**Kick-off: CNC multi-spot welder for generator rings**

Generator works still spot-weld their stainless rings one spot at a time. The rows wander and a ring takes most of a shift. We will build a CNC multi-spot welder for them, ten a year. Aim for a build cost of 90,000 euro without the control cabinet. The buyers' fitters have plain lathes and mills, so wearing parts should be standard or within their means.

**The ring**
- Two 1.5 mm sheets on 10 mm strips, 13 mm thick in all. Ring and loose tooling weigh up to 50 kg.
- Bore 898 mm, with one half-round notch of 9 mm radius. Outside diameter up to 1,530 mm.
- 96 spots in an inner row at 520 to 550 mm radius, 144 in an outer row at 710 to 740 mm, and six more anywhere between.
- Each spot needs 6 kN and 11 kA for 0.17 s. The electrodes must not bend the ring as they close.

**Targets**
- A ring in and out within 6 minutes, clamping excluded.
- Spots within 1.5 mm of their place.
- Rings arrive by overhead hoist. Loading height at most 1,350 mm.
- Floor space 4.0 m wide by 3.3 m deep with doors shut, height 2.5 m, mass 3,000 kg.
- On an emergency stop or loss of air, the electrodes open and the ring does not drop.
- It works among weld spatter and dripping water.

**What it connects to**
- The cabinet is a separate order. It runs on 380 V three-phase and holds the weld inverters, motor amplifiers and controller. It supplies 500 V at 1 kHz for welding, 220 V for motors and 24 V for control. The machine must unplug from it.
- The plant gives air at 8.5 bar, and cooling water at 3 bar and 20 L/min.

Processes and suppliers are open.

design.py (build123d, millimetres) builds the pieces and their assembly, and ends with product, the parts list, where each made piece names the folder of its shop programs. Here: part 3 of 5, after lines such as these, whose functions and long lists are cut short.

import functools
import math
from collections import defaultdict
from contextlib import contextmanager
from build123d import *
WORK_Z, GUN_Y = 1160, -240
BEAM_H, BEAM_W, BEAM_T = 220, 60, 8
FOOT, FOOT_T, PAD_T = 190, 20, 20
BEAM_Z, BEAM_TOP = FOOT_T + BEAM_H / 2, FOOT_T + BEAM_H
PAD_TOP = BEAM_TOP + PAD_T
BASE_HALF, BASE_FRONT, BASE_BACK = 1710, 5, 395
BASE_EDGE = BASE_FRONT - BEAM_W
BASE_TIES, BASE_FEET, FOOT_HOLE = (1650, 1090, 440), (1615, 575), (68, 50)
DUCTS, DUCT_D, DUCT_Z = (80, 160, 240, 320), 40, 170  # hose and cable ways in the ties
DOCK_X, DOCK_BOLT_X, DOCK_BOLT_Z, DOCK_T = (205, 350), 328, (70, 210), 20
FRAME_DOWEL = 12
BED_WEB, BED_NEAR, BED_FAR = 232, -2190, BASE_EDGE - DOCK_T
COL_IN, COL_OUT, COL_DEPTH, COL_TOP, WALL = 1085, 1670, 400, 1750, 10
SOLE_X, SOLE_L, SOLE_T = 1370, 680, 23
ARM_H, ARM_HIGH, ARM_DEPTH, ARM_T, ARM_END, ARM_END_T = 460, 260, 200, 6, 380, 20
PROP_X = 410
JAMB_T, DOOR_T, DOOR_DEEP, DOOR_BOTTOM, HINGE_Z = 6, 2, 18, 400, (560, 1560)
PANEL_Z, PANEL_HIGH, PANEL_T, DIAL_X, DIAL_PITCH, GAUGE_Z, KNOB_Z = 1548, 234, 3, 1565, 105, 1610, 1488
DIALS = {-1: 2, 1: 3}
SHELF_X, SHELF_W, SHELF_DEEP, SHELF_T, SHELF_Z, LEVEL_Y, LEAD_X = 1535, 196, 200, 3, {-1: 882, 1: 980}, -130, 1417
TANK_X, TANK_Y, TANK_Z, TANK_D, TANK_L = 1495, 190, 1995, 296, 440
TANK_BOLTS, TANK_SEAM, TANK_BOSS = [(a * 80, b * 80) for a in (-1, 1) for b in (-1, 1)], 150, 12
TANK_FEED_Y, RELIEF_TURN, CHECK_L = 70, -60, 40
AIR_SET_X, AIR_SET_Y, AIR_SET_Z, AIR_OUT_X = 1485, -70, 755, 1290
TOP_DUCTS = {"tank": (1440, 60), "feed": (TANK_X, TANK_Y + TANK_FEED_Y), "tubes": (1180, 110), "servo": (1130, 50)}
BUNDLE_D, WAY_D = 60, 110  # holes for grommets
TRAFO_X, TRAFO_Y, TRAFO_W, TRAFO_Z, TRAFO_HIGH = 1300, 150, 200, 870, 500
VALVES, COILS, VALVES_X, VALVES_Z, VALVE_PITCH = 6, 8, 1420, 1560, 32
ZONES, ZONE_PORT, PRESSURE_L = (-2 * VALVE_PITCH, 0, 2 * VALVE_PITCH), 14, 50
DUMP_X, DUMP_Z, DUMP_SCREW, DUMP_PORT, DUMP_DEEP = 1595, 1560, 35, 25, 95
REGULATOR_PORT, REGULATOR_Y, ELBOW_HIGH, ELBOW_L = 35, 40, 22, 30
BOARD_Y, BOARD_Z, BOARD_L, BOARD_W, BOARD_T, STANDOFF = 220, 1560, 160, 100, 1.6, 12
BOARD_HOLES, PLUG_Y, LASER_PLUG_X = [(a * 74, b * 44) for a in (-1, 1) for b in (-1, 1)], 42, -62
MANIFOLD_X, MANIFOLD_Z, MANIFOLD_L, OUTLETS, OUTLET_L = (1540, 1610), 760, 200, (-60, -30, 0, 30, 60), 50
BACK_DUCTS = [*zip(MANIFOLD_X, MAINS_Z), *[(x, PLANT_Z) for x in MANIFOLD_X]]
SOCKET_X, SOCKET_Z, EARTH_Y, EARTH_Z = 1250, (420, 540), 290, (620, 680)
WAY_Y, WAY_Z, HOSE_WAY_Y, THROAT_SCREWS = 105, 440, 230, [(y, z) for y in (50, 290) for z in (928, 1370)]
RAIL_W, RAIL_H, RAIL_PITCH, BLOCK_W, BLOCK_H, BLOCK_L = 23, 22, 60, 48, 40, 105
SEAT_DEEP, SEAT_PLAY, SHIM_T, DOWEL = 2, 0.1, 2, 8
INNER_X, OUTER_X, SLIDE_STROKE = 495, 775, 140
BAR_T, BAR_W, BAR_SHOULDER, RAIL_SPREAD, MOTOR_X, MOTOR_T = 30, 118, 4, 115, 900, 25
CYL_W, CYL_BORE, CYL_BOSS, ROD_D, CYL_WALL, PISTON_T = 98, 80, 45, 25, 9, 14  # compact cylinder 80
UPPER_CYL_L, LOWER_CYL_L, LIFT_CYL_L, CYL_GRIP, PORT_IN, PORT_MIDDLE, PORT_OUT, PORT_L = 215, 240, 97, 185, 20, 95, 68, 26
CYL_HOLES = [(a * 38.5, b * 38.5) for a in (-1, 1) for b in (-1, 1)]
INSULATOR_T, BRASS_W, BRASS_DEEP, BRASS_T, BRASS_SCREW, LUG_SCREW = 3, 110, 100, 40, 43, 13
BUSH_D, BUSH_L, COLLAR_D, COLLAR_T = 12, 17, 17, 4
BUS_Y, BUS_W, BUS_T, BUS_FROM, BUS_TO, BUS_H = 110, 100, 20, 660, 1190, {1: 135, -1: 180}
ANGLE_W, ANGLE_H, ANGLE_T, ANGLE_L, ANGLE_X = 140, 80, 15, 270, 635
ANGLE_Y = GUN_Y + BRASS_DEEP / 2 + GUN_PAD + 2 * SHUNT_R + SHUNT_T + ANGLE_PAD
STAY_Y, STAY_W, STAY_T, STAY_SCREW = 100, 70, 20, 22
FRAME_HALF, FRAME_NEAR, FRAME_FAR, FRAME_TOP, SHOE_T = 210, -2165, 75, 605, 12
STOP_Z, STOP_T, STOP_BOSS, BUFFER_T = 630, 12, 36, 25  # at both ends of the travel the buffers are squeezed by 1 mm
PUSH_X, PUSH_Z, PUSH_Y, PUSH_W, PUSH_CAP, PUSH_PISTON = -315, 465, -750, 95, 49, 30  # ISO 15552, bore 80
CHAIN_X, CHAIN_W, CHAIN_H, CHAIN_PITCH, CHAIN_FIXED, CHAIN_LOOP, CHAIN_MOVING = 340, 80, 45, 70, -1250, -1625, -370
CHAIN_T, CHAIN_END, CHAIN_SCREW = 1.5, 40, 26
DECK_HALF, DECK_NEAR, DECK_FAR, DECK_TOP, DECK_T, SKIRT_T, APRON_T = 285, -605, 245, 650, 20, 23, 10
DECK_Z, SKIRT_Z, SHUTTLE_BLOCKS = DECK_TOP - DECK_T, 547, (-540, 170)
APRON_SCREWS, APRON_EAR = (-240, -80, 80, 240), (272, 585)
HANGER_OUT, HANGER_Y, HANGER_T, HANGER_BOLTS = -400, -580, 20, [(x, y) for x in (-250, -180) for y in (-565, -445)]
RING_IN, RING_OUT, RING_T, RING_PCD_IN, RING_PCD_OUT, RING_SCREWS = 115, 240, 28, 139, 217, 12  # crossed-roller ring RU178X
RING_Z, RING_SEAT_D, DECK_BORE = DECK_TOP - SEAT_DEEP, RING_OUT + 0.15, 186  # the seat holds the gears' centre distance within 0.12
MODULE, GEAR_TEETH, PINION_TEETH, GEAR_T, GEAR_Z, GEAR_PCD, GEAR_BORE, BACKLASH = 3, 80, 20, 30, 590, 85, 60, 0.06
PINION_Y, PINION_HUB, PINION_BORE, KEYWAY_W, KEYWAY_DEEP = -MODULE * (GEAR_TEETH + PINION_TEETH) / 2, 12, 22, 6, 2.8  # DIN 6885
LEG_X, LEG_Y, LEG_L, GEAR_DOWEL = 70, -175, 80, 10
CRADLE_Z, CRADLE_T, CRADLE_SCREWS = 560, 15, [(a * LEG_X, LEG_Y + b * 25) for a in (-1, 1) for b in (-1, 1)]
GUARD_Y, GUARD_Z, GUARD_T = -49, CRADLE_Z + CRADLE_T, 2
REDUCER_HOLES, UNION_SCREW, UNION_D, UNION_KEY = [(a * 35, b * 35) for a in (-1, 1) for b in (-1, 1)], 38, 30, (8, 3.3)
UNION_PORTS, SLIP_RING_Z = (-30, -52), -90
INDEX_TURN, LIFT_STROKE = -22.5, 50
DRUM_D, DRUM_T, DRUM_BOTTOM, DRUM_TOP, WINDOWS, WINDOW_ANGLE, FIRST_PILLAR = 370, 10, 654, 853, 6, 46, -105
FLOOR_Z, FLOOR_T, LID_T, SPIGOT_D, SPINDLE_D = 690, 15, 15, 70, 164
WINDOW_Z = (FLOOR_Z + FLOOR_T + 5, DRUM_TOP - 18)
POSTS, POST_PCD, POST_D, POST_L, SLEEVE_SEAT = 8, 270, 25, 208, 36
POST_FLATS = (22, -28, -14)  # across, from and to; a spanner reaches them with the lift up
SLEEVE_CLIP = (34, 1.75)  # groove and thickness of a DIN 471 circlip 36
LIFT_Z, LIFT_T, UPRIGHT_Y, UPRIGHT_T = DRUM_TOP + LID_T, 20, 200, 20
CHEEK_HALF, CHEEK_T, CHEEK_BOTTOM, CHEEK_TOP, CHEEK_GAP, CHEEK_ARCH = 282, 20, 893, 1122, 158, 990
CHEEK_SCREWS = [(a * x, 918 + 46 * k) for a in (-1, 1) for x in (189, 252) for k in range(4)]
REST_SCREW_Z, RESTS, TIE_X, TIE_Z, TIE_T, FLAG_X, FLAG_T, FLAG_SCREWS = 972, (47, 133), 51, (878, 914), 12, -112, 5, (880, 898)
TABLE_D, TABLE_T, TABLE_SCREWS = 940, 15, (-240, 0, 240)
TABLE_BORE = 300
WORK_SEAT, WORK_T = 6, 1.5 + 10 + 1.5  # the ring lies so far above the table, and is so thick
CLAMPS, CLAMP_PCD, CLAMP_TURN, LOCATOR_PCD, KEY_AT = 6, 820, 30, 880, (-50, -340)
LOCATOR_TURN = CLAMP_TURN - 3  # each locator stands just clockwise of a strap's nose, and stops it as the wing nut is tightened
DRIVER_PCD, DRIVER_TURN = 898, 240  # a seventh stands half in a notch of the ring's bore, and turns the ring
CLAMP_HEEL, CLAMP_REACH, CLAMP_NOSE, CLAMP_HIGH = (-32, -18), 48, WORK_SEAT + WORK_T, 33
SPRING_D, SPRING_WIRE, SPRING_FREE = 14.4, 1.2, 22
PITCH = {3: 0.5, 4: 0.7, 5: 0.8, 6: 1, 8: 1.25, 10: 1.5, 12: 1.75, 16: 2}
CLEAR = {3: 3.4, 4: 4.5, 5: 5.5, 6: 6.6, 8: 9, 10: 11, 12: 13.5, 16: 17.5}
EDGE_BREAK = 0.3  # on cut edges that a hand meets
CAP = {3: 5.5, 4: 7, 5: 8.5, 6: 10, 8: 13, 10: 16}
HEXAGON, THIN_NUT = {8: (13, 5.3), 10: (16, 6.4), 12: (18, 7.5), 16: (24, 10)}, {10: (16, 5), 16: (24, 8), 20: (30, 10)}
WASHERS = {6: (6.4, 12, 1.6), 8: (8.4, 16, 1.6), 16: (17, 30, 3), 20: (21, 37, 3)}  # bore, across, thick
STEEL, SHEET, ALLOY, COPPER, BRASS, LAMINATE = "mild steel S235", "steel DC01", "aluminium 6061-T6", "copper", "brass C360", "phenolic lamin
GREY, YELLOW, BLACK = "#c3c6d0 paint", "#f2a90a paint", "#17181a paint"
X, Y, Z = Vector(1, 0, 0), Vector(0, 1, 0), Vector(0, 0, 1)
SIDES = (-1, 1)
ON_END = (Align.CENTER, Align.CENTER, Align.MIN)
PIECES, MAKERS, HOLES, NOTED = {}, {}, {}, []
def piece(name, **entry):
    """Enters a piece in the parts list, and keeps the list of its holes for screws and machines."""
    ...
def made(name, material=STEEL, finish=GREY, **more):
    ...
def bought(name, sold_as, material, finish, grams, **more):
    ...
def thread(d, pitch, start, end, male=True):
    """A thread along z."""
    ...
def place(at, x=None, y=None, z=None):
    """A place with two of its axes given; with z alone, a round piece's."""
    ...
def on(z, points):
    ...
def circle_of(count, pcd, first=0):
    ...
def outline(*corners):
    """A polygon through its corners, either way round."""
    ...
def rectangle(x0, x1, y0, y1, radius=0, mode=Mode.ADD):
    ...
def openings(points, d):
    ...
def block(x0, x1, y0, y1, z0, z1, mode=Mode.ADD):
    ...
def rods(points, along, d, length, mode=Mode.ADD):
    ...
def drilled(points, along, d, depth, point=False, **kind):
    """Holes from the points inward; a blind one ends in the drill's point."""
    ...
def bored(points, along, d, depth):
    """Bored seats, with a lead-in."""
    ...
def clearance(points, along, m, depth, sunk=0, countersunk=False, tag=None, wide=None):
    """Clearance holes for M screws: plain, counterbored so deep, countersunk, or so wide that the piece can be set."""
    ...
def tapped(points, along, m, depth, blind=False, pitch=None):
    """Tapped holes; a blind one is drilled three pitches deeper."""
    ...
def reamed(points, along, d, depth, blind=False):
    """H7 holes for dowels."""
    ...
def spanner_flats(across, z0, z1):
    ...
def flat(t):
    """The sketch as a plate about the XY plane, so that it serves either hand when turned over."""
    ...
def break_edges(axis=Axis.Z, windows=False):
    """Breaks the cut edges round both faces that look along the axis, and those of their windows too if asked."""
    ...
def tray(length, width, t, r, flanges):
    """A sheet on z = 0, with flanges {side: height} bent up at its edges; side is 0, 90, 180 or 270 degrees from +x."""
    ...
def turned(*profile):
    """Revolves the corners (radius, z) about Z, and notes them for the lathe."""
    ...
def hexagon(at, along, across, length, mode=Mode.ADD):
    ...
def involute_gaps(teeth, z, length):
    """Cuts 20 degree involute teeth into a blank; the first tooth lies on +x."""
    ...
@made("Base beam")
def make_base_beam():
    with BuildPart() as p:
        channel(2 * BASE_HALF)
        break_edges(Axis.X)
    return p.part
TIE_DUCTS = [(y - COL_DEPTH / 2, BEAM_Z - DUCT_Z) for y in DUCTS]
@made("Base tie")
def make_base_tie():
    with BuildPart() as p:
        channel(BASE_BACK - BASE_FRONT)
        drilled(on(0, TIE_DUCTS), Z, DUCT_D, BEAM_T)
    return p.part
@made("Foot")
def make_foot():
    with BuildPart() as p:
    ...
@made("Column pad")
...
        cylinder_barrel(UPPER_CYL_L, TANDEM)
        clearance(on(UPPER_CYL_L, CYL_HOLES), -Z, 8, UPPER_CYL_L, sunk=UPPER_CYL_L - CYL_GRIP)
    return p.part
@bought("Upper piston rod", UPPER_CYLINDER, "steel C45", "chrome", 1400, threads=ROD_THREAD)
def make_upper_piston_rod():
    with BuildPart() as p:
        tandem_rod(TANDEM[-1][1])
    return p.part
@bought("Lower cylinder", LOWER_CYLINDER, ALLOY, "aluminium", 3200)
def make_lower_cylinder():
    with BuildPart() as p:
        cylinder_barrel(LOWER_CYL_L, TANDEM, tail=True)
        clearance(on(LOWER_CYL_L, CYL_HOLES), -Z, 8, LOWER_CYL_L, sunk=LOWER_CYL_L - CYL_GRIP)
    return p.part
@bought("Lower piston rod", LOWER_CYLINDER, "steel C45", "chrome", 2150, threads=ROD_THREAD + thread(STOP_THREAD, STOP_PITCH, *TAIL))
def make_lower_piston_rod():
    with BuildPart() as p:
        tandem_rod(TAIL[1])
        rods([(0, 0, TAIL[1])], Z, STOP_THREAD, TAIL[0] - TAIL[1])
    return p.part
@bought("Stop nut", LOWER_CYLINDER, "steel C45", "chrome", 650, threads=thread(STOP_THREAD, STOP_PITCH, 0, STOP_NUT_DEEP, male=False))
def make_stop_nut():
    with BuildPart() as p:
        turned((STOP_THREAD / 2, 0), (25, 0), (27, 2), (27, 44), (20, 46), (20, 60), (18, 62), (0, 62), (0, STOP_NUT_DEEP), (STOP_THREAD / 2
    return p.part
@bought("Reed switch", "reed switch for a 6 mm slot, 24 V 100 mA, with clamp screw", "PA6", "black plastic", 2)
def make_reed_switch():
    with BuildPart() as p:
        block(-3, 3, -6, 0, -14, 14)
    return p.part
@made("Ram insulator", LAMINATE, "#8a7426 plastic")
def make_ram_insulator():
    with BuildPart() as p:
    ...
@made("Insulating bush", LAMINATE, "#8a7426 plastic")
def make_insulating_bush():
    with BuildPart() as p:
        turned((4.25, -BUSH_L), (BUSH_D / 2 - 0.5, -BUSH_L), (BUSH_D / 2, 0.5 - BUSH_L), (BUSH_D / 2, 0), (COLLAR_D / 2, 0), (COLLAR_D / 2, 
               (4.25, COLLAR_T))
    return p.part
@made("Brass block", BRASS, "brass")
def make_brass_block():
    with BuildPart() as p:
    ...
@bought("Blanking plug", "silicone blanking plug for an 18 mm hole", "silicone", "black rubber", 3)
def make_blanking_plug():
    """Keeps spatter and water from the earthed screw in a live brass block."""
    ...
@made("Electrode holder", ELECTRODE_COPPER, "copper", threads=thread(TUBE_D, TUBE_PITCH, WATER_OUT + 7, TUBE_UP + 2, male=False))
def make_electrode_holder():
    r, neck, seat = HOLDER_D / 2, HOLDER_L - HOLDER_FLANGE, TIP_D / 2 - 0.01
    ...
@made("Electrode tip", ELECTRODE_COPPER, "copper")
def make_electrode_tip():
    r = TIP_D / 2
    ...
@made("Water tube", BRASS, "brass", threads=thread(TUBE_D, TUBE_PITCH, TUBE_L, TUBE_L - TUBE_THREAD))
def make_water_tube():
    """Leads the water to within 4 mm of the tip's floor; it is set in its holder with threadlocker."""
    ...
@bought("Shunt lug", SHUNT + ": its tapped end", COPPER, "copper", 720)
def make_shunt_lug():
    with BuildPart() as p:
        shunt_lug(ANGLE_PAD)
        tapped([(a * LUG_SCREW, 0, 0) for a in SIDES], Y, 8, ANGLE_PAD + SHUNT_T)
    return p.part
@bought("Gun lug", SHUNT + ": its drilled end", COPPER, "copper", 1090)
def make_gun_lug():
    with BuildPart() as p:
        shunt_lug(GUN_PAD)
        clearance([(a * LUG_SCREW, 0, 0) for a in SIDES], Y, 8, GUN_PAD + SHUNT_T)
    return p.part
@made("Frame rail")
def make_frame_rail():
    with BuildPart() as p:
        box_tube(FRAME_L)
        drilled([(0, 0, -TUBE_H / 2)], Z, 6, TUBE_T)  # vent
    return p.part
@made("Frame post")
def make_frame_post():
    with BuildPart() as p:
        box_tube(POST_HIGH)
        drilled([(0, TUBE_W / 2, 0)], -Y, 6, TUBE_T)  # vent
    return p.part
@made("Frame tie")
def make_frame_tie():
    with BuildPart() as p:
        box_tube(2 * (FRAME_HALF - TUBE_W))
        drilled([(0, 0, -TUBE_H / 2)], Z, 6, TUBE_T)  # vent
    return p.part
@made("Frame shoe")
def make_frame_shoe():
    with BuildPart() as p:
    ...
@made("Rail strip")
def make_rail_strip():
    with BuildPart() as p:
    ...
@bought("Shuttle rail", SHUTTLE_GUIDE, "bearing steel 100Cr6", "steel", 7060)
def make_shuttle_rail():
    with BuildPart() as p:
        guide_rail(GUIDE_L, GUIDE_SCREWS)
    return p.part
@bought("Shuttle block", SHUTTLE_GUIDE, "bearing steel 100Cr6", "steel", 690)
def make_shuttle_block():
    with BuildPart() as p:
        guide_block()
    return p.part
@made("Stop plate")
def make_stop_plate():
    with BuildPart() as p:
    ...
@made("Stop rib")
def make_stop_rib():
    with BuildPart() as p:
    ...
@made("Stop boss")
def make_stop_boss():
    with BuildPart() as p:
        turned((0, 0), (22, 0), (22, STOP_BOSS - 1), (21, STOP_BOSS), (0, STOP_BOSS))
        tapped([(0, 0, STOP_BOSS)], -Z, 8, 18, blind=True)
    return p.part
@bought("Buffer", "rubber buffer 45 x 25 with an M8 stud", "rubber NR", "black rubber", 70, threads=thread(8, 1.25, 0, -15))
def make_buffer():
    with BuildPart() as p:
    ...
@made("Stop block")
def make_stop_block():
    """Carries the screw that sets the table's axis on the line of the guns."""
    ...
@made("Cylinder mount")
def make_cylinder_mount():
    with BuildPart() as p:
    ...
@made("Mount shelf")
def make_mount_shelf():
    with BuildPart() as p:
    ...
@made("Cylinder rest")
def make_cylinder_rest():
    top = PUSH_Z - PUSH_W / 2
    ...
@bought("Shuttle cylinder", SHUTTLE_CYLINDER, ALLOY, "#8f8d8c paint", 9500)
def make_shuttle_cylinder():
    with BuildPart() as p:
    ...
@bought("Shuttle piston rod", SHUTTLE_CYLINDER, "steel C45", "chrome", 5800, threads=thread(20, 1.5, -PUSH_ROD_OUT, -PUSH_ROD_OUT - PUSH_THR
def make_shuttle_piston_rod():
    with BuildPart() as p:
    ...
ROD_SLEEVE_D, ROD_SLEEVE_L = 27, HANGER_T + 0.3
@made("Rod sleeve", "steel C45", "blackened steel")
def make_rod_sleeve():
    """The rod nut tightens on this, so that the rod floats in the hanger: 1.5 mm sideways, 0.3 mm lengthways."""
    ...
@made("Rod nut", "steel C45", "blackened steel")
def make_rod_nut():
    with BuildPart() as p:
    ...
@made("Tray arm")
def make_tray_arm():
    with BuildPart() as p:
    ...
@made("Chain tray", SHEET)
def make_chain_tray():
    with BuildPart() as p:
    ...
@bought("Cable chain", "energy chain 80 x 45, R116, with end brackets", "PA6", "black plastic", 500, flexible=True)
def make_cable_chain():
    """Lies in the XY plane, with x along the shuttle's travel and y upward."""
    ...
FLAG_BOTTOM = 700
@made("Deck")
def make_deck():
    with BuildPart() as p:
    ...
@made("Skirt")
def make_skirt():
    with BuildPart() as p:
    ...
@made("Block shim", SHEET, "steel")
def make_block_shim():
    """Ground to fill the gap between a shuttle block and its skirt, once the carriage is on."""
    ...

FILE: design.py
@made("Apron")
def make_apron():
    half = [(DECK_HALF, DECK_TOP), (DECK_HALF, 565), (252, 565), (246, 590), (232, FRAME_TOP + 4)]
    with BuildPart() as p:
        with BuildSketch():
            outline(*half, *[(-x, z) for x, z in reversed(half)])
        flat(APRON_T)
        break_edges()
        points = [(x, DECK_TOP - DECK_T / 2) for x in APRON_SCREWS] + [(a * (DECK_HALF - SKIRT_T / 2), APRON_EAR[1]) for a in SIDES]
        clearance(on(APRON_T / 2, points), -Z, 8, APRON_T, countersunk=True)
    return p.part


@made("Chain arm")
def make_chain_arm():
    with BuildPart() as p:
        with BuildSketch():
            rectangle(230, CHAIN_X + 40, CHAIN_MOVING - 45, CHAIN_MOVING + 5, 5)
        flat(WALL)
        tapped([(CHAIN_X + b * CHAIN_SCREW, CHAIN_MOVING - CHAIN_END / 2, WALL / 2) for b in SIDES], -Z, 6, WALL)
    return p.part


@made("Hanger top")
def make_hanger_top():
    with BuildPart() as p:
        with BuildSketch():
            rectangle(HANGER_OUT - 8, -150, HANGER_Y - 20, HANGER_Y + 170, 3)
        flat(HANGER_T)
        clearance(on(HANGER_T / 2, HANGER_BOLTS), -Z, 12, HANGER_T)
    return p.part


@made("Hanger")
def make_hanger():
    with BuildPart() as p:
        with BuildSketch():
            outline((HANGER_OUT, DECK_TOP), (-294, DECK_TOP), (-294, 530), (-278, 500), (-278, 428), (-352, 428), (HANGER_OUT, 510))
            openings([(PUSH_X, PUSH_Z)], ROD_SLEEVE_D + 3)  # the rod finds its own place
        flat(HANGER_T)
    return p.part


@made("Hanger gusset")
def make_hanger_gusset():
    y = HANGER_Y + HANGER_T / 2
    with BuildPart() as p:
        with BuildSketch():
            outline((y, DECK_TOP), (y + 150, DECK_TOP), (y + 150, 555), (y, 535))
        flat(STOP_T)
    return p.part


@made("Cradle leg")
def make_cradle_leg():
    with BuildPart() as p:
        with BuildSketch():
            rectangle(LEG_Y - LEG_L / 2, LEG_Y + LEG_L / 2, GUARD_Z, DECK_Z)
        flat(PAD_T)
        tapped([(y, GUARD_Z, 0) for x, y in CRADLE_SCREWS if x > 0], Y, 10, 18, blind=True)
        reamed([(LEG_Y, GUARD_Z, 0)], Y, DOWEL, 14, blind=True)
    return p.part


@made("Cradle")
def make_cradle():
    with BuildPart() as p:
        with BuildSketch():
            outline((-88, -220), (88, -220), (88, -120), (55, 45), (-55, 45), (-88, -120))
            openings([(0, 0)], 44)
        flat(CRADLE_T)
        bored([(0, PINION_Y, -CRADLE_T / 2)], Z, 80, CRADLE_T)  # the reducer's pilot
        clearance([(x, PINION_Y + y, CRADLE_T / 2) for x, y in REDUCER_HOLES], -Z, 6, CRADLE_T)
        clearance(on(CRADLE_T / 2, CRADLE_SCREWS), -Z, 10, CRADLE_T)
        reamed([(a * LEG_X, LEG_Y, -CRADLE_T / 2) for a in SIDES], Z, DOWEL, CRADLE_T)
        tapped([(a * UNION_SCREW, 0, CRADLE_T / 2) for a in SIDES], -Z, 6, CRADLE_T)
    return p.part


GUARD_TRAY = (272, 372, GUARD_T, GUARD_T, dict.fromkeys((0, 90, 180, 270), DECK_Z - GUARD_Z - 2))


@made("Gear guard", SHEET)
def make_gear_guard():
    with BuildPart() as p:
        tray(*GUARD_TRAY)
        drilled([(0, -GUARD_Y, 0)], Z, 44, GUARD_T)
        drilled([(0, PINION_Y - GUARD_Y, 0)], Z, 72, GUARD_T)
        clearance([(x, PINION_Y + y - GUARD_Y, GUARD_T) for x, y in REDUCER_HOLES], -Z, 6, GUARD_T)
        with BuildSketch():
            with Locations(*[(a * LEG_X, LEG_Y - GUARD_Y) for a in SIDES]):
                RectangleRounded(PAD_T + 4, LEG_L + 4, 2)  # the legs bear on the cradle itself
        extrude(amount=GUARD_T, mode=Mode.SUBTRACT)
        drilled([(0, -GUARD_TRAY[1] / 2, GEAR_Z + GEAR_T / 2 - GUARD_Z)], Y, 8, GUARD_T)  # for greasing the pinion
    return p.part


INDEX_SERVO = "servo gear motor 1 kW 220 V 5.7 A, 3.18 N m, 24 V brake, absolute encoder, on a right-angle planetary gearbox 90, 20:1"
ELBOW_Z, SHOULDER_Z = -115, GEAR_Z - PINION_HUB - CRADLE_Z


@bought("Index reducer", INDEX_SERVO, ALLOY, "dark grey paint", 4600)
def make_index_reducer():
    with BuildPart() as p:
        with BuildSketch():
            RectangleRounded(90, 90, 8)
        extrude(amount=-14)
        rods([(0, 0, 0)], Z, 79.96, 5)
        rods([(0, 0, -14)], -Z, 80, 60)
        block(-45, 45, -75, 45, ELBOW_Z - 45, ELBOW_Z + 45)
        rods([(0, 0, 5)], -Z, 30.06, 45, Mode.SUBTRACT)
        tapped(on(0, REDUCER_HOLES), -Z, 6, 14)
    return p.part


@bought("Index servo", INDEX_SERVO, ALLOY, BLACK, 3600)
def make_index_servo():
    with BuildPart() as p:
        servo(80, 180)
    return p.part


@bought("Index output", INDEX_SERVO, "alloy steel 42CrMo4", "steel", 450)
def make_index_output():
    with BuildPart() as p:
        turned((0, -40), (15, -40), (15, SHOULDER_Z), (PINION_BORE / 2 - 0.01, SHOULDER_Z), (PINION_BORE / 2 - 0.01, SHOULDER_Z + 39),
               (10, SHOULDER_Z + 40), (0, SHOULDER_Z + 40))
        block(8, PINION_BORE / 2 + 2.5, -2.99, 2.99, SHOULDER_Z + 3, SHOULDER_Z + 35)  # its key
    return p.part


@made("Pinion", "alloy steel 42CrMo4", "steel")
def make_pinion():
    tip, top, bore = MODULE * (PINION_TEETH / 2 + 1), PINION_HUB + GEAR_T, PINION_BORE / 2
    with BuildPart() as p:
        turned((bore + 0.5, 0), (22, 0), (22, PINION_HUB), (tip, PINION_HUB), (tip, top), (bore, top), (bore, 0.5))
        involute_gaps(PINION_TEETH, PINION_HUB, GEAR_T)
        block(0, bore + KEYWAY_DEEP, -KEYWAY_W / 2, KEYWAY_W / 2, 0, top, Mode.SUBTRACT)
        tapped([(22, 0, PINION_HUB / 2)], -X, 6, 11)
    return p.part


GEAR_DOWEL_AT = circle_of(1, GEAR_PCD, 30)


@made("Index gear", "steel C45", "steel")
def make_index_gear():
    tip, bore = MODULE * (GEAR_TEETH / 2 + 1), GEAR_BORE / 2
    with BuildPart() as p:
        turned((bore + 1, 0), (tip, 0), (tip, GEAR_T), (bore + 1, GEAR_T), (bore, GEAR_T - 1), (bore, 10), (bore + 1, 10))
        involute_gaps(GEAR_TEETH, 0, GEAR_T)
        clearance(on(0, circle_of(6, GEAR_PCD)), Z, 8, GEAR_T)
        reamed(on(0, GEAR_DOWEL_AT), Z, GEAR_DOWEL, GEAR_T)
    return p.part


TABLE_RING = "crossed roller bearing RU178X, 115 x 240 x 28, sealed"


@bought("Table ring outer", TABLE_RING, "bearing steel 100Cr6", "steel", 4300)
def make_table_ring_outer():
    with BuildPart() as p:
        turned((89.02, 0), (RING_OUT / 2, 0), (RING_OUT / 2, RING_T), (89.02, RING_T), (89.02, 20), (95.02, 14), (89.02, 8))
        clearance(on(RING_T, circle_of(RING_SCREWS, RING_PCD_OUT)), -Z, 8, RING_T, sunk=8.5)
    return p.part


@bought("Table ring inner", TABLE_RING, "bearing steel 100Cr6", "steel", 2500)
def make_table_ring_inner():
    with BuildPart() as p:
        turned((RING_IN / 2, 0), (89, 0), (89, 8), (95, 14), (89, 20), (89, RING_T), (RING_IN / 2, RING_T))
        clearance(on(0, circle_of(RING_SCREWS, RING_PCD_IN)), Z, 8, RING_T, sunk=8.5)
    return p.part


@made("Spindle", "steel C45", "steel")
def make_spindle():
    """Its origin lies in the face that bears on the table ring."""
    flange, gear = FLOOR_Z + SEAT_DEEP - RING_Z - RING_T, GEAR_Z + GEAR_T - RING_Z - RING_T
    bore, low, seat, high = UNION_D / 2, GEAR_BORE / 2 - 0.02, RING_IN / 2 - 0.01, SPIGOT_D / 2 - 0.02
    with BuildPart() as p:
        turned((bore + 0.5, gear - 15), (low - 1, gear - 15), (low, gear - 14), (low, gear), (seat - 2.5, gear), (seat - 2.5, -RING_T),
               (seat, 2 - RING_T), (seat, 0), (SPINDLE_D / 2, 0), (SPINDLE_D / 2, flange),
               (high, flange), (high, flange + 9), (high - 1, flange + 10), (bore, flange + 10), (bore, gear - 14.5))
        block(0, bore + UNION_KEY[1], -UNION_KEY[0] / 2, UNION_KEY[0] / 2, gear - 15, flange + 10, Mode.SUBTRACT)  # turns the union's rotor
        clearance(on(flange, circle_of(RING_SCREWS, RING_PCD_IN)), -Z, 8, flange)
        tapped(on(gear, circle_of(6, GEAR_PCD)), Z, 8, 18, blind=True)
        reamed(on(gear, GEAR_DOWEL_AT), Z, GEAR_DOWEL, 17, blind=True)
    return p.part


UNION = "rotary union for air, two ways G1/8, 10 bar, sealed bearings, with a slip ring of four ways, 24 V 2 A"


@bought("Union body", UNION, ALLOY, "aluminium", 700)
def make_union_body():
    with BuildPart() as p:
        with BuildSketch():
            SlotOverall(96, 56)
        extrude(amount=-8)
        rods([(0, 0, -8)], -Z, 56, 62)
        rods([(0, 0, -70)], -Z, 50, 35)  # slip ring
        rods([(0, 0, z) for z in (*UNION_PORTS, SLIP_RING_Z)], -Y, 13, 44)
        rods([(0, 0, 0)], -Z, UNION_D + 0.06, 60, Mode.SUBTRACT)
        rods([(0, 0, -9.97)], -Z, 42.06, 8.06, Mode.SUBTRACT)  # the rotor's bearing
        clearance([(a * UNION_SCREW, 0, -8) for a in SIDES], Z, 6, 8)
    return p.part


@bought("Union rotor", UNION, "stainless steel 303", "steel", 600)
def make_union_rotor():
    with BuildPart() as p:
        turned((0, -59), (UNION_D / 2, -59), (UNION_D / 2, -18), (21, -18), (21, -10), (UNION_D / 2, -10), (UNION_D / 2, 2),
               (UNION_D / 2 - 0.04, 2), (UNION_D / 2 - 0.04, 74), (UNION_D / 2 - 1, 75), (0, 75))
        block(0, UNION_D / 2 + 3, 0.03 - UNION_KEY[0] / 2, UNION_KEY[0] / 2 - 0.03, 48, 73)  # its key
        rods([(0, b * 7, 75) for b in SIDES], Z, 11, 14)
    return p.part


@bought("Home switch", "inductive proximity switch M12 x 1, 24 V PNP, 4 mm, side lead", BRASS, "nickel", 45, threads=thread(12, 1, 0, -14))
def make_home_switch():
    with BuildPart() as p:
        proximity_switch(FLAG_BOTTOM - DECK_TOP - 2)
    return p.part


# ---------------------------------------------------------------- drum, lift and fixture

LID_SCREWS = circle_of(WINDOWS, DRUM_D - DRUM_T, FIRST_PILLAR + 2)
FLOOR_DRAINS = circle_of(4, 210, 180 / POSTS)  # they also clamp the drum on the mill


@made("Drum")
def make_drum():
    with BuildPart() as p:
        with BuildSketch(Plane.XY.offset(DRUM_BOTTOM)):
            Circle(DRUM_D / 2)
            Circle(DRUM_D / 2 - DRUM_T, mode=Mode.SUBTRACT)
        extrude(amount=DRUM_TOP - DRUM_BOTTOM)
        for k in range(WINDOWS):
            start = FIRST_PILLAR + (k + 0.5) * 360 / WINDOWS - WINDOW_ANGLE / 2
            with BuildSketch(Plane.XZ.rotated((0, 0, start))):
                rectangle(DRUM_D / 2 - 2 * DRUM_T, DRUM_D / 2 + DRUM_T, *WINDOW_Z)
            revolve(axis=Axis.Z, revolution_arc=WINDOW_ANGLE, mode=Mode.SUBTRACT)
        cut = faces().filter_by(GeomType.PLANE).filter_by_position(Axis.Z, DRUM_BOTTOM, WINDOW_Z[1])
        chamfer(cut.edges().filter_by(lambda edge: edge.length > 2 * DRUM_T), EDGE_BREAK)  # round the windows and the lower rim
        tapped(on(DRUM_TOP, LID_SCREWS), -Z, 5, 12, blind=True)
    return p.part


@made("Drum floor")
def make_drum_floor():
    with BuildPart() as p:
        with BuildSketch():
            Circle(DRUM_D / 2 - DRUM_T - 0.1)
        flat(FLOOR_T)
        rods([(0, 0, -FLOOR_T / 2)], Z, SPINDLE_D + 4, SEAT_DEEP, Mode.SUBTRACT)  # seat for the spindle's flange
        bored([(0, 0, SEAT_DEEP - FLOOR_T / 2)], Z, SPIGOT_D, FLOOR_T - SEAT_DEEP)
        bored(on(FLOOR_T / 2, circle_of(POSTS, POST_PCD)), -Z, SLEEVE_SEAT, FLOOR_T)
        tapped(on(FLOOR_T / 2, circle_of(RING_SCREWS, RING_PCD_IN)), -Z, 8, FLOOR_T)
        drilled(on(FLOOR_T / 2, FLOOR_DRAINS), -Z, CLEAR[6], FLOOR_T)
    return p.part

@made("Post sleeve", BRASS, "brass")
def make_post_sleeve():
    """Bored wide enough to slide on its post once the drum's floor has squeezed it."""
    bore, seat, foot, groove, slot = POST_D / 2 + 0.045, SLEEVE_SEAT / 2 + 0.02, -FLOOR_T - 6, SLEEVE_CLIP[0] / 2, -FLOOR_T - SLEEVE_CLIP[1] - 0.25
    with BuildPart() as p:
        turned((bore, foot), (seat - 0.5, foot), (seat, foot + 1), (seat, slot), (groove, slot), (groove, -FLOOR_T), (seat, -FLOOR_T), (seat, 0),
               (24, 0), (24, 30), (20, 30), (20, 68), (24, 68), (24, 96), (23, 97), (bore + 1, 97), (bore, 96))
    return p.part


@bought("Sleeve circlip", "circlip DIN 471 36 x 1.75", "spring steel", "blackened steel", 5, flexible=True)
def make_sleeve_circlip():
    with BuildPart() as p:
        circlip(SLEEVE_CLIP[0], 42, SLEEVE_CLIP[1])
    return p.part


@bought("Lift post", f"hard-chromed bar {POST_D} f7 x {POST_L}, one end tapped M10, with two spanner flats", "steel C45", "chrome", 780)
def make_lift_post():
    r = POST_D / 2 - 0.015  # f7
    with BuildPart() as p:
        turned((0, -POST_L), (r - 1, -POST_L), (r, 1 - POST_L), (r, -0.5), (r - 0.5, 0), (0, 0))
        spanner_flats(*POST_FLATS)
        tapped([(0, 0, 0)], -Z, 10, 18, blind=True)
    return p.part


@made("Drum lid")
def make_drum_lid():
    with BuildPart() as p:
        with BuildSketch():
            Circle(DRUM_D / 2 + 2)
            openings(circle_of(POSTS, POST_PCD), POST_D + 3)
            openings([(0, 0)], CYL_BOSS + 0.6)
        flat(LID_T)
        tapped(on(LID_T / 2, CYL_HOLES), -Z, 8, LID_T)
        clearance(on(LID_T / 2, LID_SCREWS), -Z, 5, LID_T, countersunk=True)
    return p.part


LIFT_CYLINDER = "compact air cylinder, bore 80, stroke 50, 3 kN at 6 bar, with pilot check valves and reed switches"
LIFT_CHAMBER = (20, 20 + LIFT_STROKE + PISTON_T)
LIFT_REEDS = ((-1, LIFT_CHAMBER[1] - PISTON_T / 2), (1, LIFT_CHAMBER[0] + PISTON_T / 2))  # slot and depth of the switches for down and up


@bought("Lift cylinder", LIFT_CYLINDER, ALLOY, "dark grey paint", 1500)
def make_lift_cylinder():
    with BuildPart() as p:
        cylinder_barrel(LIFT_CYL_L, [LIFT_CHAMBER])
        clearance(on(LIFT_CYL_L, CYL_HOLES), -Z, 8, LIFT_CYL_L)
    return p.part


@bought("Lift piston rod", LIFT_CYLINDER, "steel C45", "chrome", 550)
def make_lift_piston_rod():
    with BuildPart() as p:
        rods([(0, 0, -LID_T)], Z, ROD_D, LID_T + LIFT_CHAMBER[1])
        piston(LIFT_CHAMBER[1])
        tapped([(0, 0, -LID_T)], Z, 16, 24)
    return p.part


@made("Lift plate")
def make_lift_plate():
    with BuildPart() as p:
        with BuildSketch():
            Rectangle(500, 2 * UPRIGHT_Y)
            for a in SIDES:
                rectangle(a * 170, a * 225, -140, 140, 15, Mode.SUBTRACT)
        flat(LIFT_T)
        break_edges()
        clearance(on(LIFT_T / 2, circle_of(POSTS, POST_PCD)), -Z, 10, LIFT_T)
        clearance([(0, 0, LIFT_T / 2)], -Z, 16, LIFT_T)
        for b in SIDES:
            tapped([(a * TIE_X, b * UPRIGHT_Y, 0) for a in SIDES], -b * Y, 8, 16, blind=True)
    return p.part


@made("Upright")
def make_upright():
    half = [(270, LIFT_Z + LIFT_T), (270, 1075), (168, 1075), (168, 1000)]
    with BuildPart() as p:
        with BuildSketch():
            outline(*half, *[(-x, z) for x, z in reversed(half)])
        flat(UPRIGHT_T)
        break_edges()
        points = CHEEK_SCREWS + [(a * x, REST_SCREW_Z) for a in SIDES for x in RESTS] + [(a * TIE_X, TIE_Z[1]) for a in SIDES]
        tapped(on(UPRIGHT_T / 2, points), -Z, 8, UPRIGHT_T)
    return p.part


@made("Fixture cheek", ALLOY, "#9aa0ae anodised")
def make_fixture_cheek():
    with BuildPart() as p:
        with BuildSketch():
            rectangle(-CHEEK_HALF, CHEEK_HALF, CHEEK_BOTTOM, CHEEK_TOP)
            fillet(vertices().group_by(Axis.Y)[0], 3)
            rectangle(-CHEEK_GAP, CHEEK_GAP, CHEEK_BOTTOM - 20, CHEEK_ARCH, 12, Mode.SUBTRACT)
            for a in SIDES:
                rectangle(a * 33, a * 160, 1043, 1091, 12, Mode.SUBTRACT)
        flat(CHEEK_T)
        break_edges(windows=True)
        clearance(on(CHEEK_T / 2, CHEEK_SCREWS), -Z, 8, CHEEK_T, sunk=8.5)
        tapped([(x, CHEEK_TOP, 0) for x in TABLE_SCREWS], -Y, 8, 19, blind=True)
    return p.part


def rest_block(width, bottom, top):
    with BuildSketch() as face:
        rectangle(-width / 2, width / 2, bottom, top, 2)
    extrude(face.sketch, TIE_T / 2, both=True)
    clearance([(0, REST_SCREW_Z, TIE_T / 2)], -Z, 8, TIE_T, countersunk=True)


TIE_TOP = 928


@made("Middle rest", finish="zinc steel")
def make_middle_rest():
    with BuildPart() as p:
        rest_block(69, TIE_TOP, CHEEK_ARCH)
    return p.part


@made("Outer rest", finish="zinc steel")
def make_outer_rest():
    with BuildPart() as p:
        rest_block(42, 940, CHEEK_ARCH - 4)
    return p.part


@made("Tie plate", finish="zinc steel")
def make_tie_plate():
    with BuildPart() as p:
        with BuildSketch():
            rectangle(-130, 130, 863, TIE_TOP, 2)
        flat(TIE_T)
        clearance([(a * TIE_X, z, TIE_T / 2) for a in SIDES for z in TIE_Z], -Z, 8, TIE_T, sunk=8.5)
        tapped([(FLAG_X, z, TIE_T / 2) for z in FLAG_SCREWS], -Z, 5, TIE_T)
    return p.part


@made("Flag")
def make_flag():
    with BuildPart() as p:
        with BuildSketch():
            rectangle(-16, 16, FLAG_BOTTOM, 910, 2)
        flat(FLAG_T)
        clearance([(0, z, FLAG_T / 2) for z in FLAG_SCREWS], -Z, 5, FLAG_T)
    return p.part


@made("Table insulator", LAMINATE, "#8a7426 plastic")
def make_table_insulator():
    with BuildPart() as p:
        with BuildSketch():
            RectangleRounded(2 * CHEEK_HALF, CHEEK_T + 4, 3)
        flat(INSULATOR_T)
        drilled([(x, 0, INSULATOR_T / 2) for x in TABLE_SCREWS], -Z, BUSH_D + 0.2, INSULATOR_T)
    return p.part


TABLE_BUSHES = [(x, b * (UPRIGHT_Y + CHEEK_T / 2)) for x in TABLE_SCREWS for b in SIDES]
LOCATORS = circle_of(CLAMPS, LOCATOR_PCD, LOCATOR_TURN) + circle_of(1, DRIVER_PCD, DRIVER_TURN)


@made("Table", ALLOY, "aluminium", threads=[])
def make_table():
    with BuildPart() as p:
        with BuildSketch():
            Circle(TABLE_D / 2)
            Circle(TABLE_BORE / 2, mode=Mode.SUBTRACT)
        flat(TABLE_T)
        break_edges(windows=True)
        drilled(on(TABLE_T / 2, TABLE_BUSHES), -Z, BUSH_D + 0.2, TABLE_T)
        tapped(on(TABLE_T / 2, circle_of(CLAMPS, CLAMP_PCD, CLAMP_TURN) + LOCATORS), -Z, 10, TABLE_T)
        tapped([(KEY_AT[0] + a * 28, KEY_AT[1], TABLE_T / 2) for a in SIDES], -Z, 8, TABLE_T)
    return p.part


@made("Locator", "stainless steel 303", "stainless steel", threads=thread(10, 1.5, -3, -14))
def make_locator():
    """The ring lies on its shoulder and against its pin."""
    with BuildPart() as p:
        turned((0, -14), (4, -14), (5, -13), (5, -3), (3.9, -3), (3.9, 0), (20, 0), (20, WORK_SEAT), (9, WORK_SEAT), (9, 26), (4, 34), (0, 34))
        drilled([(9, 0, 22.5)], -X, 5, 18)  # for a tommy bar
    return p.part


@made("Clamp strap", "stainless steel 303", "stainless steel")
def make_clamp_strap():
    """A lever: its heel stands on the table, its nose on the ring's inner edge, and the wing nut presses between them."""
    back, front = CLAMP_HEEL
    with BuildPart() as p:
        with BuildSketch(Plane.XZ):
            outline((back, 0), (front, 0), (front, CLAMP_NOSE), (CLAMP_REACH, CLAMP_NOSE), (CLAMP_REACH, CLAMP_HIGH), (back, CLAMP_HIGH))
        extrude(amount=12, both=True)
        clearance([(0, 0, CLAMP_NOSE)], Z, 10, CLAMP_HIGH - CLAMP_NOSE)
    return p.part


SPRING_L = CLAMP_NOSE - THIN_NUT[10][1]


@made("Clamp spring", "stainless steel 304", "stainless steel")
def make_clamp_spring():
    """Lifts the strap when the wing nut is eased, so that it swings off the ring."""
    with BuildPart() as p:
        turned((SPRING_D / 2 - SPRING_WIRE, 0), (SPRING_D / 2, 0), (SPRING_D / 2, SPRING_L), (SPRING_D / 2 - SPRING_WIRE, SPRING_L))
    return p.part


@piece("Clamp stud", bought="ROD M10x65")
def make_clamp_stud():
    with BuildPart() as p:
        rods([(0, 0, 0)], -Z, 10, 65)
    return p.part


@piece("Wing nut", bought="DIN315 M10", finish="stainless steel")
def make_wing_nut():
    with BuildPart() as p:
        Cone(10, 8, 13, align=ON_END)
        with BuildSketch(Plane.XZ):
            for a in SIDES:
                outline((a * 7, 4), (a * 12, 5), (a * 25, 21), (a * 23, 26), (a * 17, 26), (a * 7, 13))
        extrude(amount=2, both=True)
        rods([(0, 0, 0)], Z, 10, 13, Mode.SUBTRACT)
    return p.part


@made("Key block", ALLOY, "aluminium")
def make_key_block():
    with BuildPart() as p:
        with BuildSketch():
            Rectangle(90, 50)
        extrude(amount=40)
        clearance([(a * 28, 0, 40) for a in SIDES], -Z, 8, 40, sunk=9)
    return p.part


# ---------------------------------------------------------------- screws, nuts, washers and grommets

def make_cap_screw(m, length):
    with BuildPart() as p:
        Cylinder(CAP[m] / 2, m, align=ON_END)
        rods([(0, 0, 0)], -Z, m, length)
        hexagon((0, 0, m), -Z, round(0.8 * m), 0.55 * m, Mode.SUBTRACT)
    return p.part


def make_hex_bolt(m, length):
    with BuildPart() as p:
        hexagon((0, 0, 0), Z, *HEXAGON[m])
        rods([(0, 0, 0)], -Z, m, length)
    return p.part


def make_countersunk_screw(m, length):
    with BuildPart() as p:
        turned((0, -length), (m / 2, -length), (m / 2, -0.62 * m), (1.12 * m, 0), (0, 0))
        hexagon((0, 0, 0), -Z, round(0.6 * m), 0.4 * m, Mode.SUBTRACT)
    return p.part


def make_washer(bore, across, thick):
    with BuildPart() as p:
        turned((bore / 2, 0), (across / 2, 0), (across / 2, thick), (bore / 2, thick))
    return p.part


def make_thin_nut(m):
    with BuildPart() as p:
        hexagon((0, 0, 0), Z, *THIN_NUT[m])
        rods([(0, 0, 0)], Z, m, THIN_NUT[m][1], Mode.SUBTRACT)
    return p.part


def make_dowel(d, length):
    with BuildPart() as p:
        turned((0, 0), (d / 2 - 0.5, 0), (d / 2, 1), (d / 2, length - 1), (d / 2 - 0.5, length), (0, length))
    return p.part


def make_grommet(hole, wall):
    r, half = hole / 2, wall / 2
    with BuildPart() as p:
        side = [(r, half), (r + 2, half), (r + 2, half + 2), (r - 4, half + 2)]
        turned(*side, *[(x, -z) for x, z in reversed(side)])
    return p.part


def make_set_screw(m, length):
    with BuildPart() as p:
        rods([(0, 0, 0)], -Z, m, length)
        hexagon((0, 0, 0), -Z, m / 2, m / 2, Mode.SUBTRACT)
    return p.part


for m, sizes in WASHERS.items():
    piece(f"Washer M{m}", bought=f"ISO7089 M{m}", finish="zinc steel")(functools.partial(make_washer, *sizes))
bought("Heavy washer M6", "washer DIN 7349 M6", STEEL, "zinc steel", 5)(lambda: make_washer(6.4, 17, 3))
bought("Lock washer M8", "conical lock washer DIN 6796 M8", "spring steel", "zinc steel", 3)(lambda: make_washer(8.4, 18, 2))
bought("Lock washer M10", "conical lock washer DIN 6796 M10", "spring steel", "zinc steel", 6)(lambda: make_washer(10.5, 23, 2.5))
piece("Stud nut", bought="ISO4035 M10", finish="stainless steel")(lambda: make_thin_nut(10))
piece("Stop screw nut", bought="ISO4035 M16", finish="zinc steel")(lambda: make_thin_nut(16))
piece("Jam nut", bought="ISO4035 M20x1.5", finish="zinc steel")(lambda: make_thin_nut(20))

SCREWS = {"Cap screw": ("ISO4762", make_cap_screw), "Hex bolt": ("ISO4017", make_hex_bolt), "Countersunk screw": ("ISO10642", make_countersunk_screw),
          "Set screw": ("ISO4026", make_set_screw)}


# ---------------------------------------------------------------- putting it together

PLACES, BODIES, JOINS, STEPS, MOVES = defaultdict(list), defaultdict(list, frame=[]), [], [[]], ["frame"]
JOINTS, STOPS, COUPLES, DRIVES, SLINGS, BENDS, TOOLS, CABLES = [], [], [], [], [], [], [], []


def copy(name, at, body=None):
    PLACES[name].append(at)
    BODIES[body or MOVES[-1]].append(label := f"{name}-{len(PLACES[name])}")
    return label


def step(way, *labels, travel=300):
    """One step of assembly: the copies come from that way, or along a list of moves counted outward."""
    STEPS[-1].append({"put": list(labels), **({"path": way} if isinstance(way, list) else {"from": way, "travel": travel})})
    return labels if len(labels) > 1 else labels[0]


def put(name, at, way, travel=300, **joins):
    """Puts one copy in; weld=, press= and the like name what it is joined to."""
    label = step(way, copy(name, at), travel=travel)
    for kind, others in joins.items():
        JOINS.extend([label, other, kind] for other in ([others] if isinstance(others, str) else others))
    return label


@contextmanager
def group(name, way, travel=300):
    STEPS.append([])
    yield
    steps = STEPS.pop()
    STEPS[-1].append({"group": name, "steps": steps})
    step(way, "@" + name, travel=travel)


@contextmanager
def moving(body):
    MOVES.append(body)
    yield
    MOVES.pop()


def where(label):
    name, _, number = label.rpartition("-")
    return PLACES[name][int(number) - 1]


def point(at, local):
    return (at * Pos(Vector(local))).position

def grommets(plate, hole, wall, points, way):
    """Rubber grommets, squeezed into a plate's holes from that way."""
    name = f"Grommet {hole}x{wall}"
    if name not in PIECES:
        piece(name, bought=f"grommet for a {hole} mm hole in a {wall} mm wall", material="rubber EPDM", finish="black rubber")(lambda: make_grommet(hole, wall))
    labels = [copy(name, place(point(where(plate), at), z=way)) for at in points]
    JOINS.extend([label, plate, "snap"] for label in labels)
    step(way, *labels, travel=wall + 10)


def screws(m, length, seats, way, kind="Cap screw", under=None, way_in=()):
    """Screws whose heads, or the washers under them, bear at the seats, driven along way. Those that shake go in with threadlocker."""
    name, (standard, make), seats = f"{kind} M{m}x{length}", SCREWS[kind], list(seats)
    if under:
        step(-way, *[copy(f"{under} M{m}", place(seat, z=-way)) for seat in seats], travel=length + 5)
        seats = [seat - way * MAKERS[f"{under} M{m}"]().bounding_box().size.Z for seat in seats]
    if name not in PIECES:
        piece(name, bought=f"{standard} M{m}x{length}", finish="blackened steel" if m > 10 else "zinc steel")(lambda: make(m, length))
    return step([-way * (length + 5), *way_in] if way_in else -way, *[copy(name, place(seat, z=-way)) for seat in seats], travel=length + 5)


def fasten(label, m, length, way, kind="Cap screw", tag=None, only=lambda seat: True, under=None):
    """A screw in each M clearance hole of that copy which runs along way."""
    name, at, seats = label.rpartition("-")[0], where(label), []
    MAKERS[name]()
    for hole in HOLES[name]:
        if hole.get("screw") == m and hole["tag"] == tag:
            mouth, end = point(at, hole["at"]), point(at, hole["at"] + hole["along"] * hole["depth"])
            if abs(lean := (end - mouth).normalized().dot(way)) > 0.99:
                seats.append(mouth + way * hole["sunk"] if lean > 0 else end)
    return screws(m, length, filter(only, seats), way, kind, under)


def fasten_rail(rail, length, way, blocks):
    """Every hole of a rail gets its screw; blocks: how far each is slid aside for the screws under it."""
    covers = lambda block, seat: (seat - where(block).position).cross(way).length < (BLOCK_L + CAP[6]) / 2
    fasten(rail, 6, length, way, only=lambda seat: not any(covers(block, seat) for block in blocks))
    for block, aside in blocks.items():
        fasten(rail, 6, length, way, only=lambda seat: covers(block, seat))
        STEPS[-1][-1]["aside"] = {block: aside}


def insulated_screws(seats, way):
    """M8 screws in flanged bushes, through a live plate and its insulator."""
    step(-way, *[copy("Insulating bush", place(seat, z=-way)) for seat in seats], travel=60)
    screws(8, 40, [seat - way * COLLAR_T for seat in seats], way, under="Washer")


def dowels(d, length, ends, way, holders):
    """Dowels, driven along way until their tails are at the ends; each is tight in its holder."""
    name = f"Dowel {d}x{length}"
    if name not in PIECES:
        piece(name, bought=f"ISO2338 {d}x{length}", finish="steel")(lambda: make_dowel(d, length))
    labels = [copy(name, place(end, z=way)) for end in ends]
    JOINS.extend([label, holder, "press"] for label, holder in zip(labels, holders))
    step(-way, *labels, travel=length + 10)


def joint(name, kind, parent, at, axis, span=None, **more):
    JOINTS.append({"name": name, "type": kind, "on": parent, "moves": name, "at": Vector(at), "axis": axis, **({"range": list(span)} if span else {}), **more})


def head_name(s, v, x):
    return " ".join(("left" if s < 0 else "right", "upper" if v > 0 else "lower", "inner" if x == INNER_X else "outer"))


def build_base():
    """Fillet welded; the column pads and dock plates are faced and tapped afterwards."""
    docks, levellers = [], []
    with group("base", Z):
        front = put("Base beam", place((0, BASE_FRONT, BEAM_Z), x=X, z=-Y), Z)
        ties = [put("Base tie", place((s * x, COL_DEPTH / 2, BEAM_Z), y=-Z, z=(s if x == BASE_TIES[0] else -s) * X), Z, weld=front) for s in SIDES
                for x in BASE_TIES]
        back = put("Base beam", place((0, BASE_BACK, BEAM_Z), x=X, z=Y), Y, weld=ties)
        for s in SIDES:
            docks.append(put("Dock plate", place((0, BASE_EDGE + DOCK_T / 2, 0), x=s * X, y=Z), -Y, weld=front))
            for beam, b, y in ((front, -1, 0), (back, 1, COL_DEPTH)):
                for x in BASE_FEET:
                    foot = put("Foot", place((s * x, y + 8 * b, FOOT_T / 2), x=b * Y, y=-s * X), -Z, weld=beam)
                if b < 0:
                    levellers.append(point(where(foot), (*FOOT_HOLE, 0)) + Z * (50 - FOOT_T / 2))
                put("Column pad", place((s * SOLE_X, y, BEAM_TOP + PAD_T / 2), x=-b * X, y=-b * Y), Z, weld=beam)
    for tie in ties:
        grommets(tie, DUCT_D, BEAM_T, on(BEAM_T / 2, TIE_DUCTS), X)
    screws(12, 50, levellers, -Z, "Hex bolt")
    dowels(FRAME_DOWEL, 40, [Vector(s * DOCK_BOLT_X, BED_FAR, BEAM_Z) for s in SIDES], Y, docks)


def build_column(s):
    """One welded column with its arms; returns the plates that more is fitted to."""
    side, out = "left" if s < 0 else "right", s * X
    across = lambda y: place((0, y, 0), x=out, y=Z)
    along = lambda x: place((s * x, 0, 0), x=Y, y=Z)
    level = lambda z: place((0, 0, z), x=out, y=Y)
    with group(side + " column", Z, 1900):
        face = put(side.title() + " column face", across(WALL / 2), Y)
        wall = put("Column wall", along(COL_IN + WALL / 2), Y, weld=face)
        top = put("Column top", level(COL_TOP - WALL / 2), Z, weld=(face, wall))
        shelf = put("Transformer shelf", level(TRAFO_Z - WALL / 2), Y, 500, weld=face)
        back = put("Column back", across(COL_DEPTH - WALL / 2), Y, weld=(wall, top, shelf))
        sole = put("Column sole", place((s * SOLE_X, COL_DEPTH / 2, PAD_TOP + SOLE_T / 2)), -Z, weld=(face, wall, back))
        jamb = put("Door jamb", along(COL_OUT - JAMB_T / 2), out, weld=(face, back, top))
        for b in SIDES:
            put("Door boss", place((s * COL_OUT, DOOR_SCREW_Y, DOOR_Z + b * DOOR_SCREW_Z), z=out), out, weld=jamb)
        for z in HINGE_Z:
            put("Hinge pin", Location((s * COL_OUT, -HINGE_OFF, z), 90 * (s > 0)), -Y, weld=face)
        for v in SIDES:
            z = WORK_Z + v * ARM_H
            shell = put("Arm shell", place((s * (COL_IN + ARM_END) / 2, ARM_DEPTH, z), x=X, z=-Y), -out, 800, weld=(face, wall))
            end = put("Arm end", place((s * (ARM_END - ARM_END_T / 2), 0, z), x=Y, z=out), -out, weld=(face, shell))
            for b in SIDES:
                put("Rail bar", level(z + b * RAIL_SPREAD), -Y, weld=(face, end))
            put(("Upper" if v > 0 else "Lower") + " bus stay", place((s * ANGLE_X, STAY_Y, WORK_Z), x=Y, y=v * Z), -v * Z, 100, weld=shell)
            if v < 0:
                put("Arm prop", along(PROP_X), -Z, weld=shell)
    fasten(sole, 16, 45, -Z, "Hex bolt", under="Washer")
    grommets(top, DUCT_D, WALL, on(0, [TOP_DUCTS[use] for use in ("tank", "feed", "servo")]), Z)
    grommets(top, BUNDLE_D, WALL, on(0, [TOP_DUCTS["tubes"]]), Z)
    grommets(back, DUCT_D, WALL, on(0, BACK_DUCTS), Y)
    grommets(wall, WAY_D, WALL, [(WAY_Y, WAY_Z, 0)], -out)
    put("Cable gland", place(point(where(face), (*lead_way(s), 0)) - Y * WALL / 2, z=-Y), -Y, 20)
    return back, shelf, sole


def zone_port(s, k, b):
    """The supply (b = -1) or the gauge port (b = 1) of a valve bank's zone k."""
    return Vector(s * (VALVES_X + ZONES[k]) + b * ZONE_PORT, COL_DEPTH - WALL - 15, VALVES_Z + 35)


def build_services(s, back, shelf):
    """Transformer, bus bars, valves, board, water manifolds, earth lugs and sockets of one column."""
    side, out, inside = "left" if s < 0 else "right", s * X, COL_DEPTH - WALL
    board = put("Throat board", place((s * (COL_IN - 3), 0, 0), x=Y, y=Z), [-out * 20, Y * 500])
    fasten(board, 8, 16, out, under="Washer")
    bars = {}
    with group(side + " transformer", out, 1100):
        lugs = [copy("Transformer terminal", place((0, 0, WORK_Z + v * (BUS_H[v] - BUS_T / 2 - 12.5)), x=out, y=Y)) for v in SIDES]
        step(Z, copy("Transformer", place((s * TRAFO_X, TRAFO_Y, TRAFO_Z), x=out, z=Z)), *lugs)
        for v in SIDES:
            bars[v] = put("Bus bar", place((0, 0, WORK_Z + v * BUS_H[v]), x=out, y=Y), -out)
            fasten(bars[v], 10, 45, -v * Z, tag="transformer", under="Lock washer")
    fasten(shelf, 10, 30, Z)
    angles = {}
    for v in SIDES:
        up, seat = v * Z, Vector(s * ANGLE_X, STAY_Y, WORK_Z + v * (BUS_H[v] + BUS_T / 2))
        put("Bus insulator", place(seat + up * (ANGLE_T + INSULATOR_T / 2), y=Y, z=up), -Y)
        angles[v] = put("Bus angle", place(seat + Y * (ANGLE_Y - STAY_Y), y=Y, z=up), -Y)
        fasten(bars[v], 10, 35, up, tag="angle", under="Lock washer")
        insulated_screws([seat + Y * b * STAY_SCREW for b in SIDES], up)
    at = place((s * (COL_IN + WALL), BOARD_Y, BOARD_Z), y=Z, z=out)
    step(out, *[copy("Standoff", at * Pos(x, y, 0)) for x, y in BOARD_HOLES], travel=700)
    fasten(put("Valve board", at * Pos(0, 0, STANDOFF), out, 700), 3, 8, -out)
    for v, z in zip(SIDES, EARTH_Z):
        fasten(put("Earth lug", place((s * (COL_IN + WALL), EARTH_Y, z), x=v * Z, z=out), out, 700), 10, 16, -out, under="Lock washer")
    by_door = lambda x: [-Y * 60, out * (COL_OUT + 300 - x)]
    with group(side + " valve bank", by_door(VALVES_X)):
        put("Valve bank", place((s * VALVES_X, inside, VALVES_Z), y=Z, z=-Y), -Y)
        step(Z, *[copy("Pressure switch", place(zone_port(s, k, 1))) for k in range(DIALS[s])], travel=30)
    put("Dump valve", place((s * DUMP_X, inside, DUMP_Z), y=Z, z=-Y), by_door(DUMP_X))
    for k, x in enumerate(MANIFOLD_X):
        at = place((s * x, inside - 32, MANIFOLD_Z), x=Z, z=-Y)
        with group(f"{side} manifold {k + 1}", by_door(x)):
            put("Manifold", at, Z)
            step(-Y, *[copy(("Water cock", "Flow switch")[k], at * Pos(z, 0, 18)) for z in OUTLETS], travel=30)  # supply, return
            put("Hose barb", place(point(at, (-MANIFOLD_L / 2, 0, 0)), z=-Z), -Z)
            put("Hose barb" if s > 0 else "Manifold plug", place(point(at, (MANIFOLD_L / 2, 0, 0)), z=Z), Z)
    fasten(back, 6, 20, -Y)
    for name, z in zip(("Power socket", "Control socket"), SOCKET_Z):
        fasten(put(name, place((s * SOCKET_X, COL_DEPTH, z), x=X, z=Y), Y), 4, 12, -Y)
    return angles


def build_fittings(s):
    """What a column carries outside: panel, tank, laser, air set and door."""
    side, out = "left" if s < 0 else "right", s * X
    with group(side + " panel", -Y):
        panel = put(side.title() + " panel", place((0, -PANEL_T / 2, 0), x=out, y=Z), -Y)
        for x in dial_places(s):
            at = place((s * x, -PANEL_T, GAUGE_Z), x=X, z=-Y)
            step(-Y, copy("Gauge", at), copy("Gauge dial", at))
            put("Gauge nut", place((s * x, 0, GAUGE_Z), z=Y), Y)
            put("Regulator", place((s * x, 0, KNOB_Z), x=X, z=-Y), Y)
            put("Regulator nut", place((s * x, -PANEL_T, KNOB_Z), z=-Y), -Y)
    fasten(panel, 5, 12, Y)
    for b in SIDES:
        step([Z * b * 14, Y * 90, out * 500],
             *[copy("Air elbow", place((s * x, REGULATOR_Y, KNOB_Z + b * REGULATOR_PORT), y=Y, z=b * Z)) for x in dial_places(s)])
    with group(side + " tank", Z):
        middle = Vector(s * TANK_X, TANK_Y, TANK_Z)
        tank = put("Air tank", place(middle, x=X, z=Z), Z)
        for name, way in (("Drain cock", -Z), ("Safety valve", RELIEF_WAY)):
            put(name, place(middle + way * (TANK_D / 2 + TANK_BOSS), x=-X, z=way), way, 30)
        put("Check valve", place(middle + Y * TANK_FEED_Y - Z * (TANK_D / 2 + TANK_BOSS), z=-Z), -Z, 30)
    fasten(tank, 8, 16, -Z, "Hex bolt")
    shelf = put("Laser shelf", place((s * SHELF_X, -SHELF_DEEP / 2, SHELF_Z[s]), x=X, z=Z), -Y)
    fasten(shelf, 6, 12, Y)
    at = place((s * SHELF_X, LEVEL_Y, SHELF_Z[s] + SHELF_T), x=X, z=Z)
    step(-Y, copy("Laser base", at), copy("Line laser", at * Rot(0, 0, 35)))
    fasten(shelf, 8, 20, Z)
    if s > 0:
        at = place((AIR_SET_X, AIR_SET_Y, AIR_SET_Z), x=X, z=Z)
        air_set, _ = step(-Y, copy("Air set", at), copy("Air valve", at))
        fasten(air_set, 8, 12, Y)
    with moving(side + " door"), group(side + " door", [Z * 25, out * 300]):
        door = put("Door", place((s * (COL_OUT + DOOR_DEEP), COL_DEPTH / 2, DOOR_Z), x=Y, z=-out), out)
        for z in HINGE_Z:
            put("Hinge socket", Location((s * COL_OUT, -HINGE_OFF, z), 90 * (s < 0)), -Y, weld=door)
    undone = {}
    for b, name in zip(SIDES, (side + " lower door screw", side + " upper door screw")):
        seat, undone[name] = Vector(s * (COL_OUT + DOOR_DEEP), DOOR_SCREW_Y, DOOR_Z + b * DOOR_SCREW_Z), 360 * 13 / PITCH[6]
        with moving(name):
            screw = screws(6, 12, [seat], -out)
        joint(name, "screw", "frame", seat, out, (0, undone[name]), pitch=PITCH[6], comes_out=True, holds_by=[screw, door])
    joint(side + " door", "hinge", "frame", (s * COL_OUT, -HINGE_OFF, HINGE_Z[0]), -s * Z, (0, DOOR_SWING[s]), after=undone, holds_by="hand")


def bearing(rings, at, way, shaft, body):
    """The inner ring is pressed onto the ball screw and turns with it."""
    inner, _ = step(way, copy(rings.format("inner"), at, body), copy(rings.format("outer"), at, "frame"), travel=40)
    JOINS.append([inner, shaft, "press"])
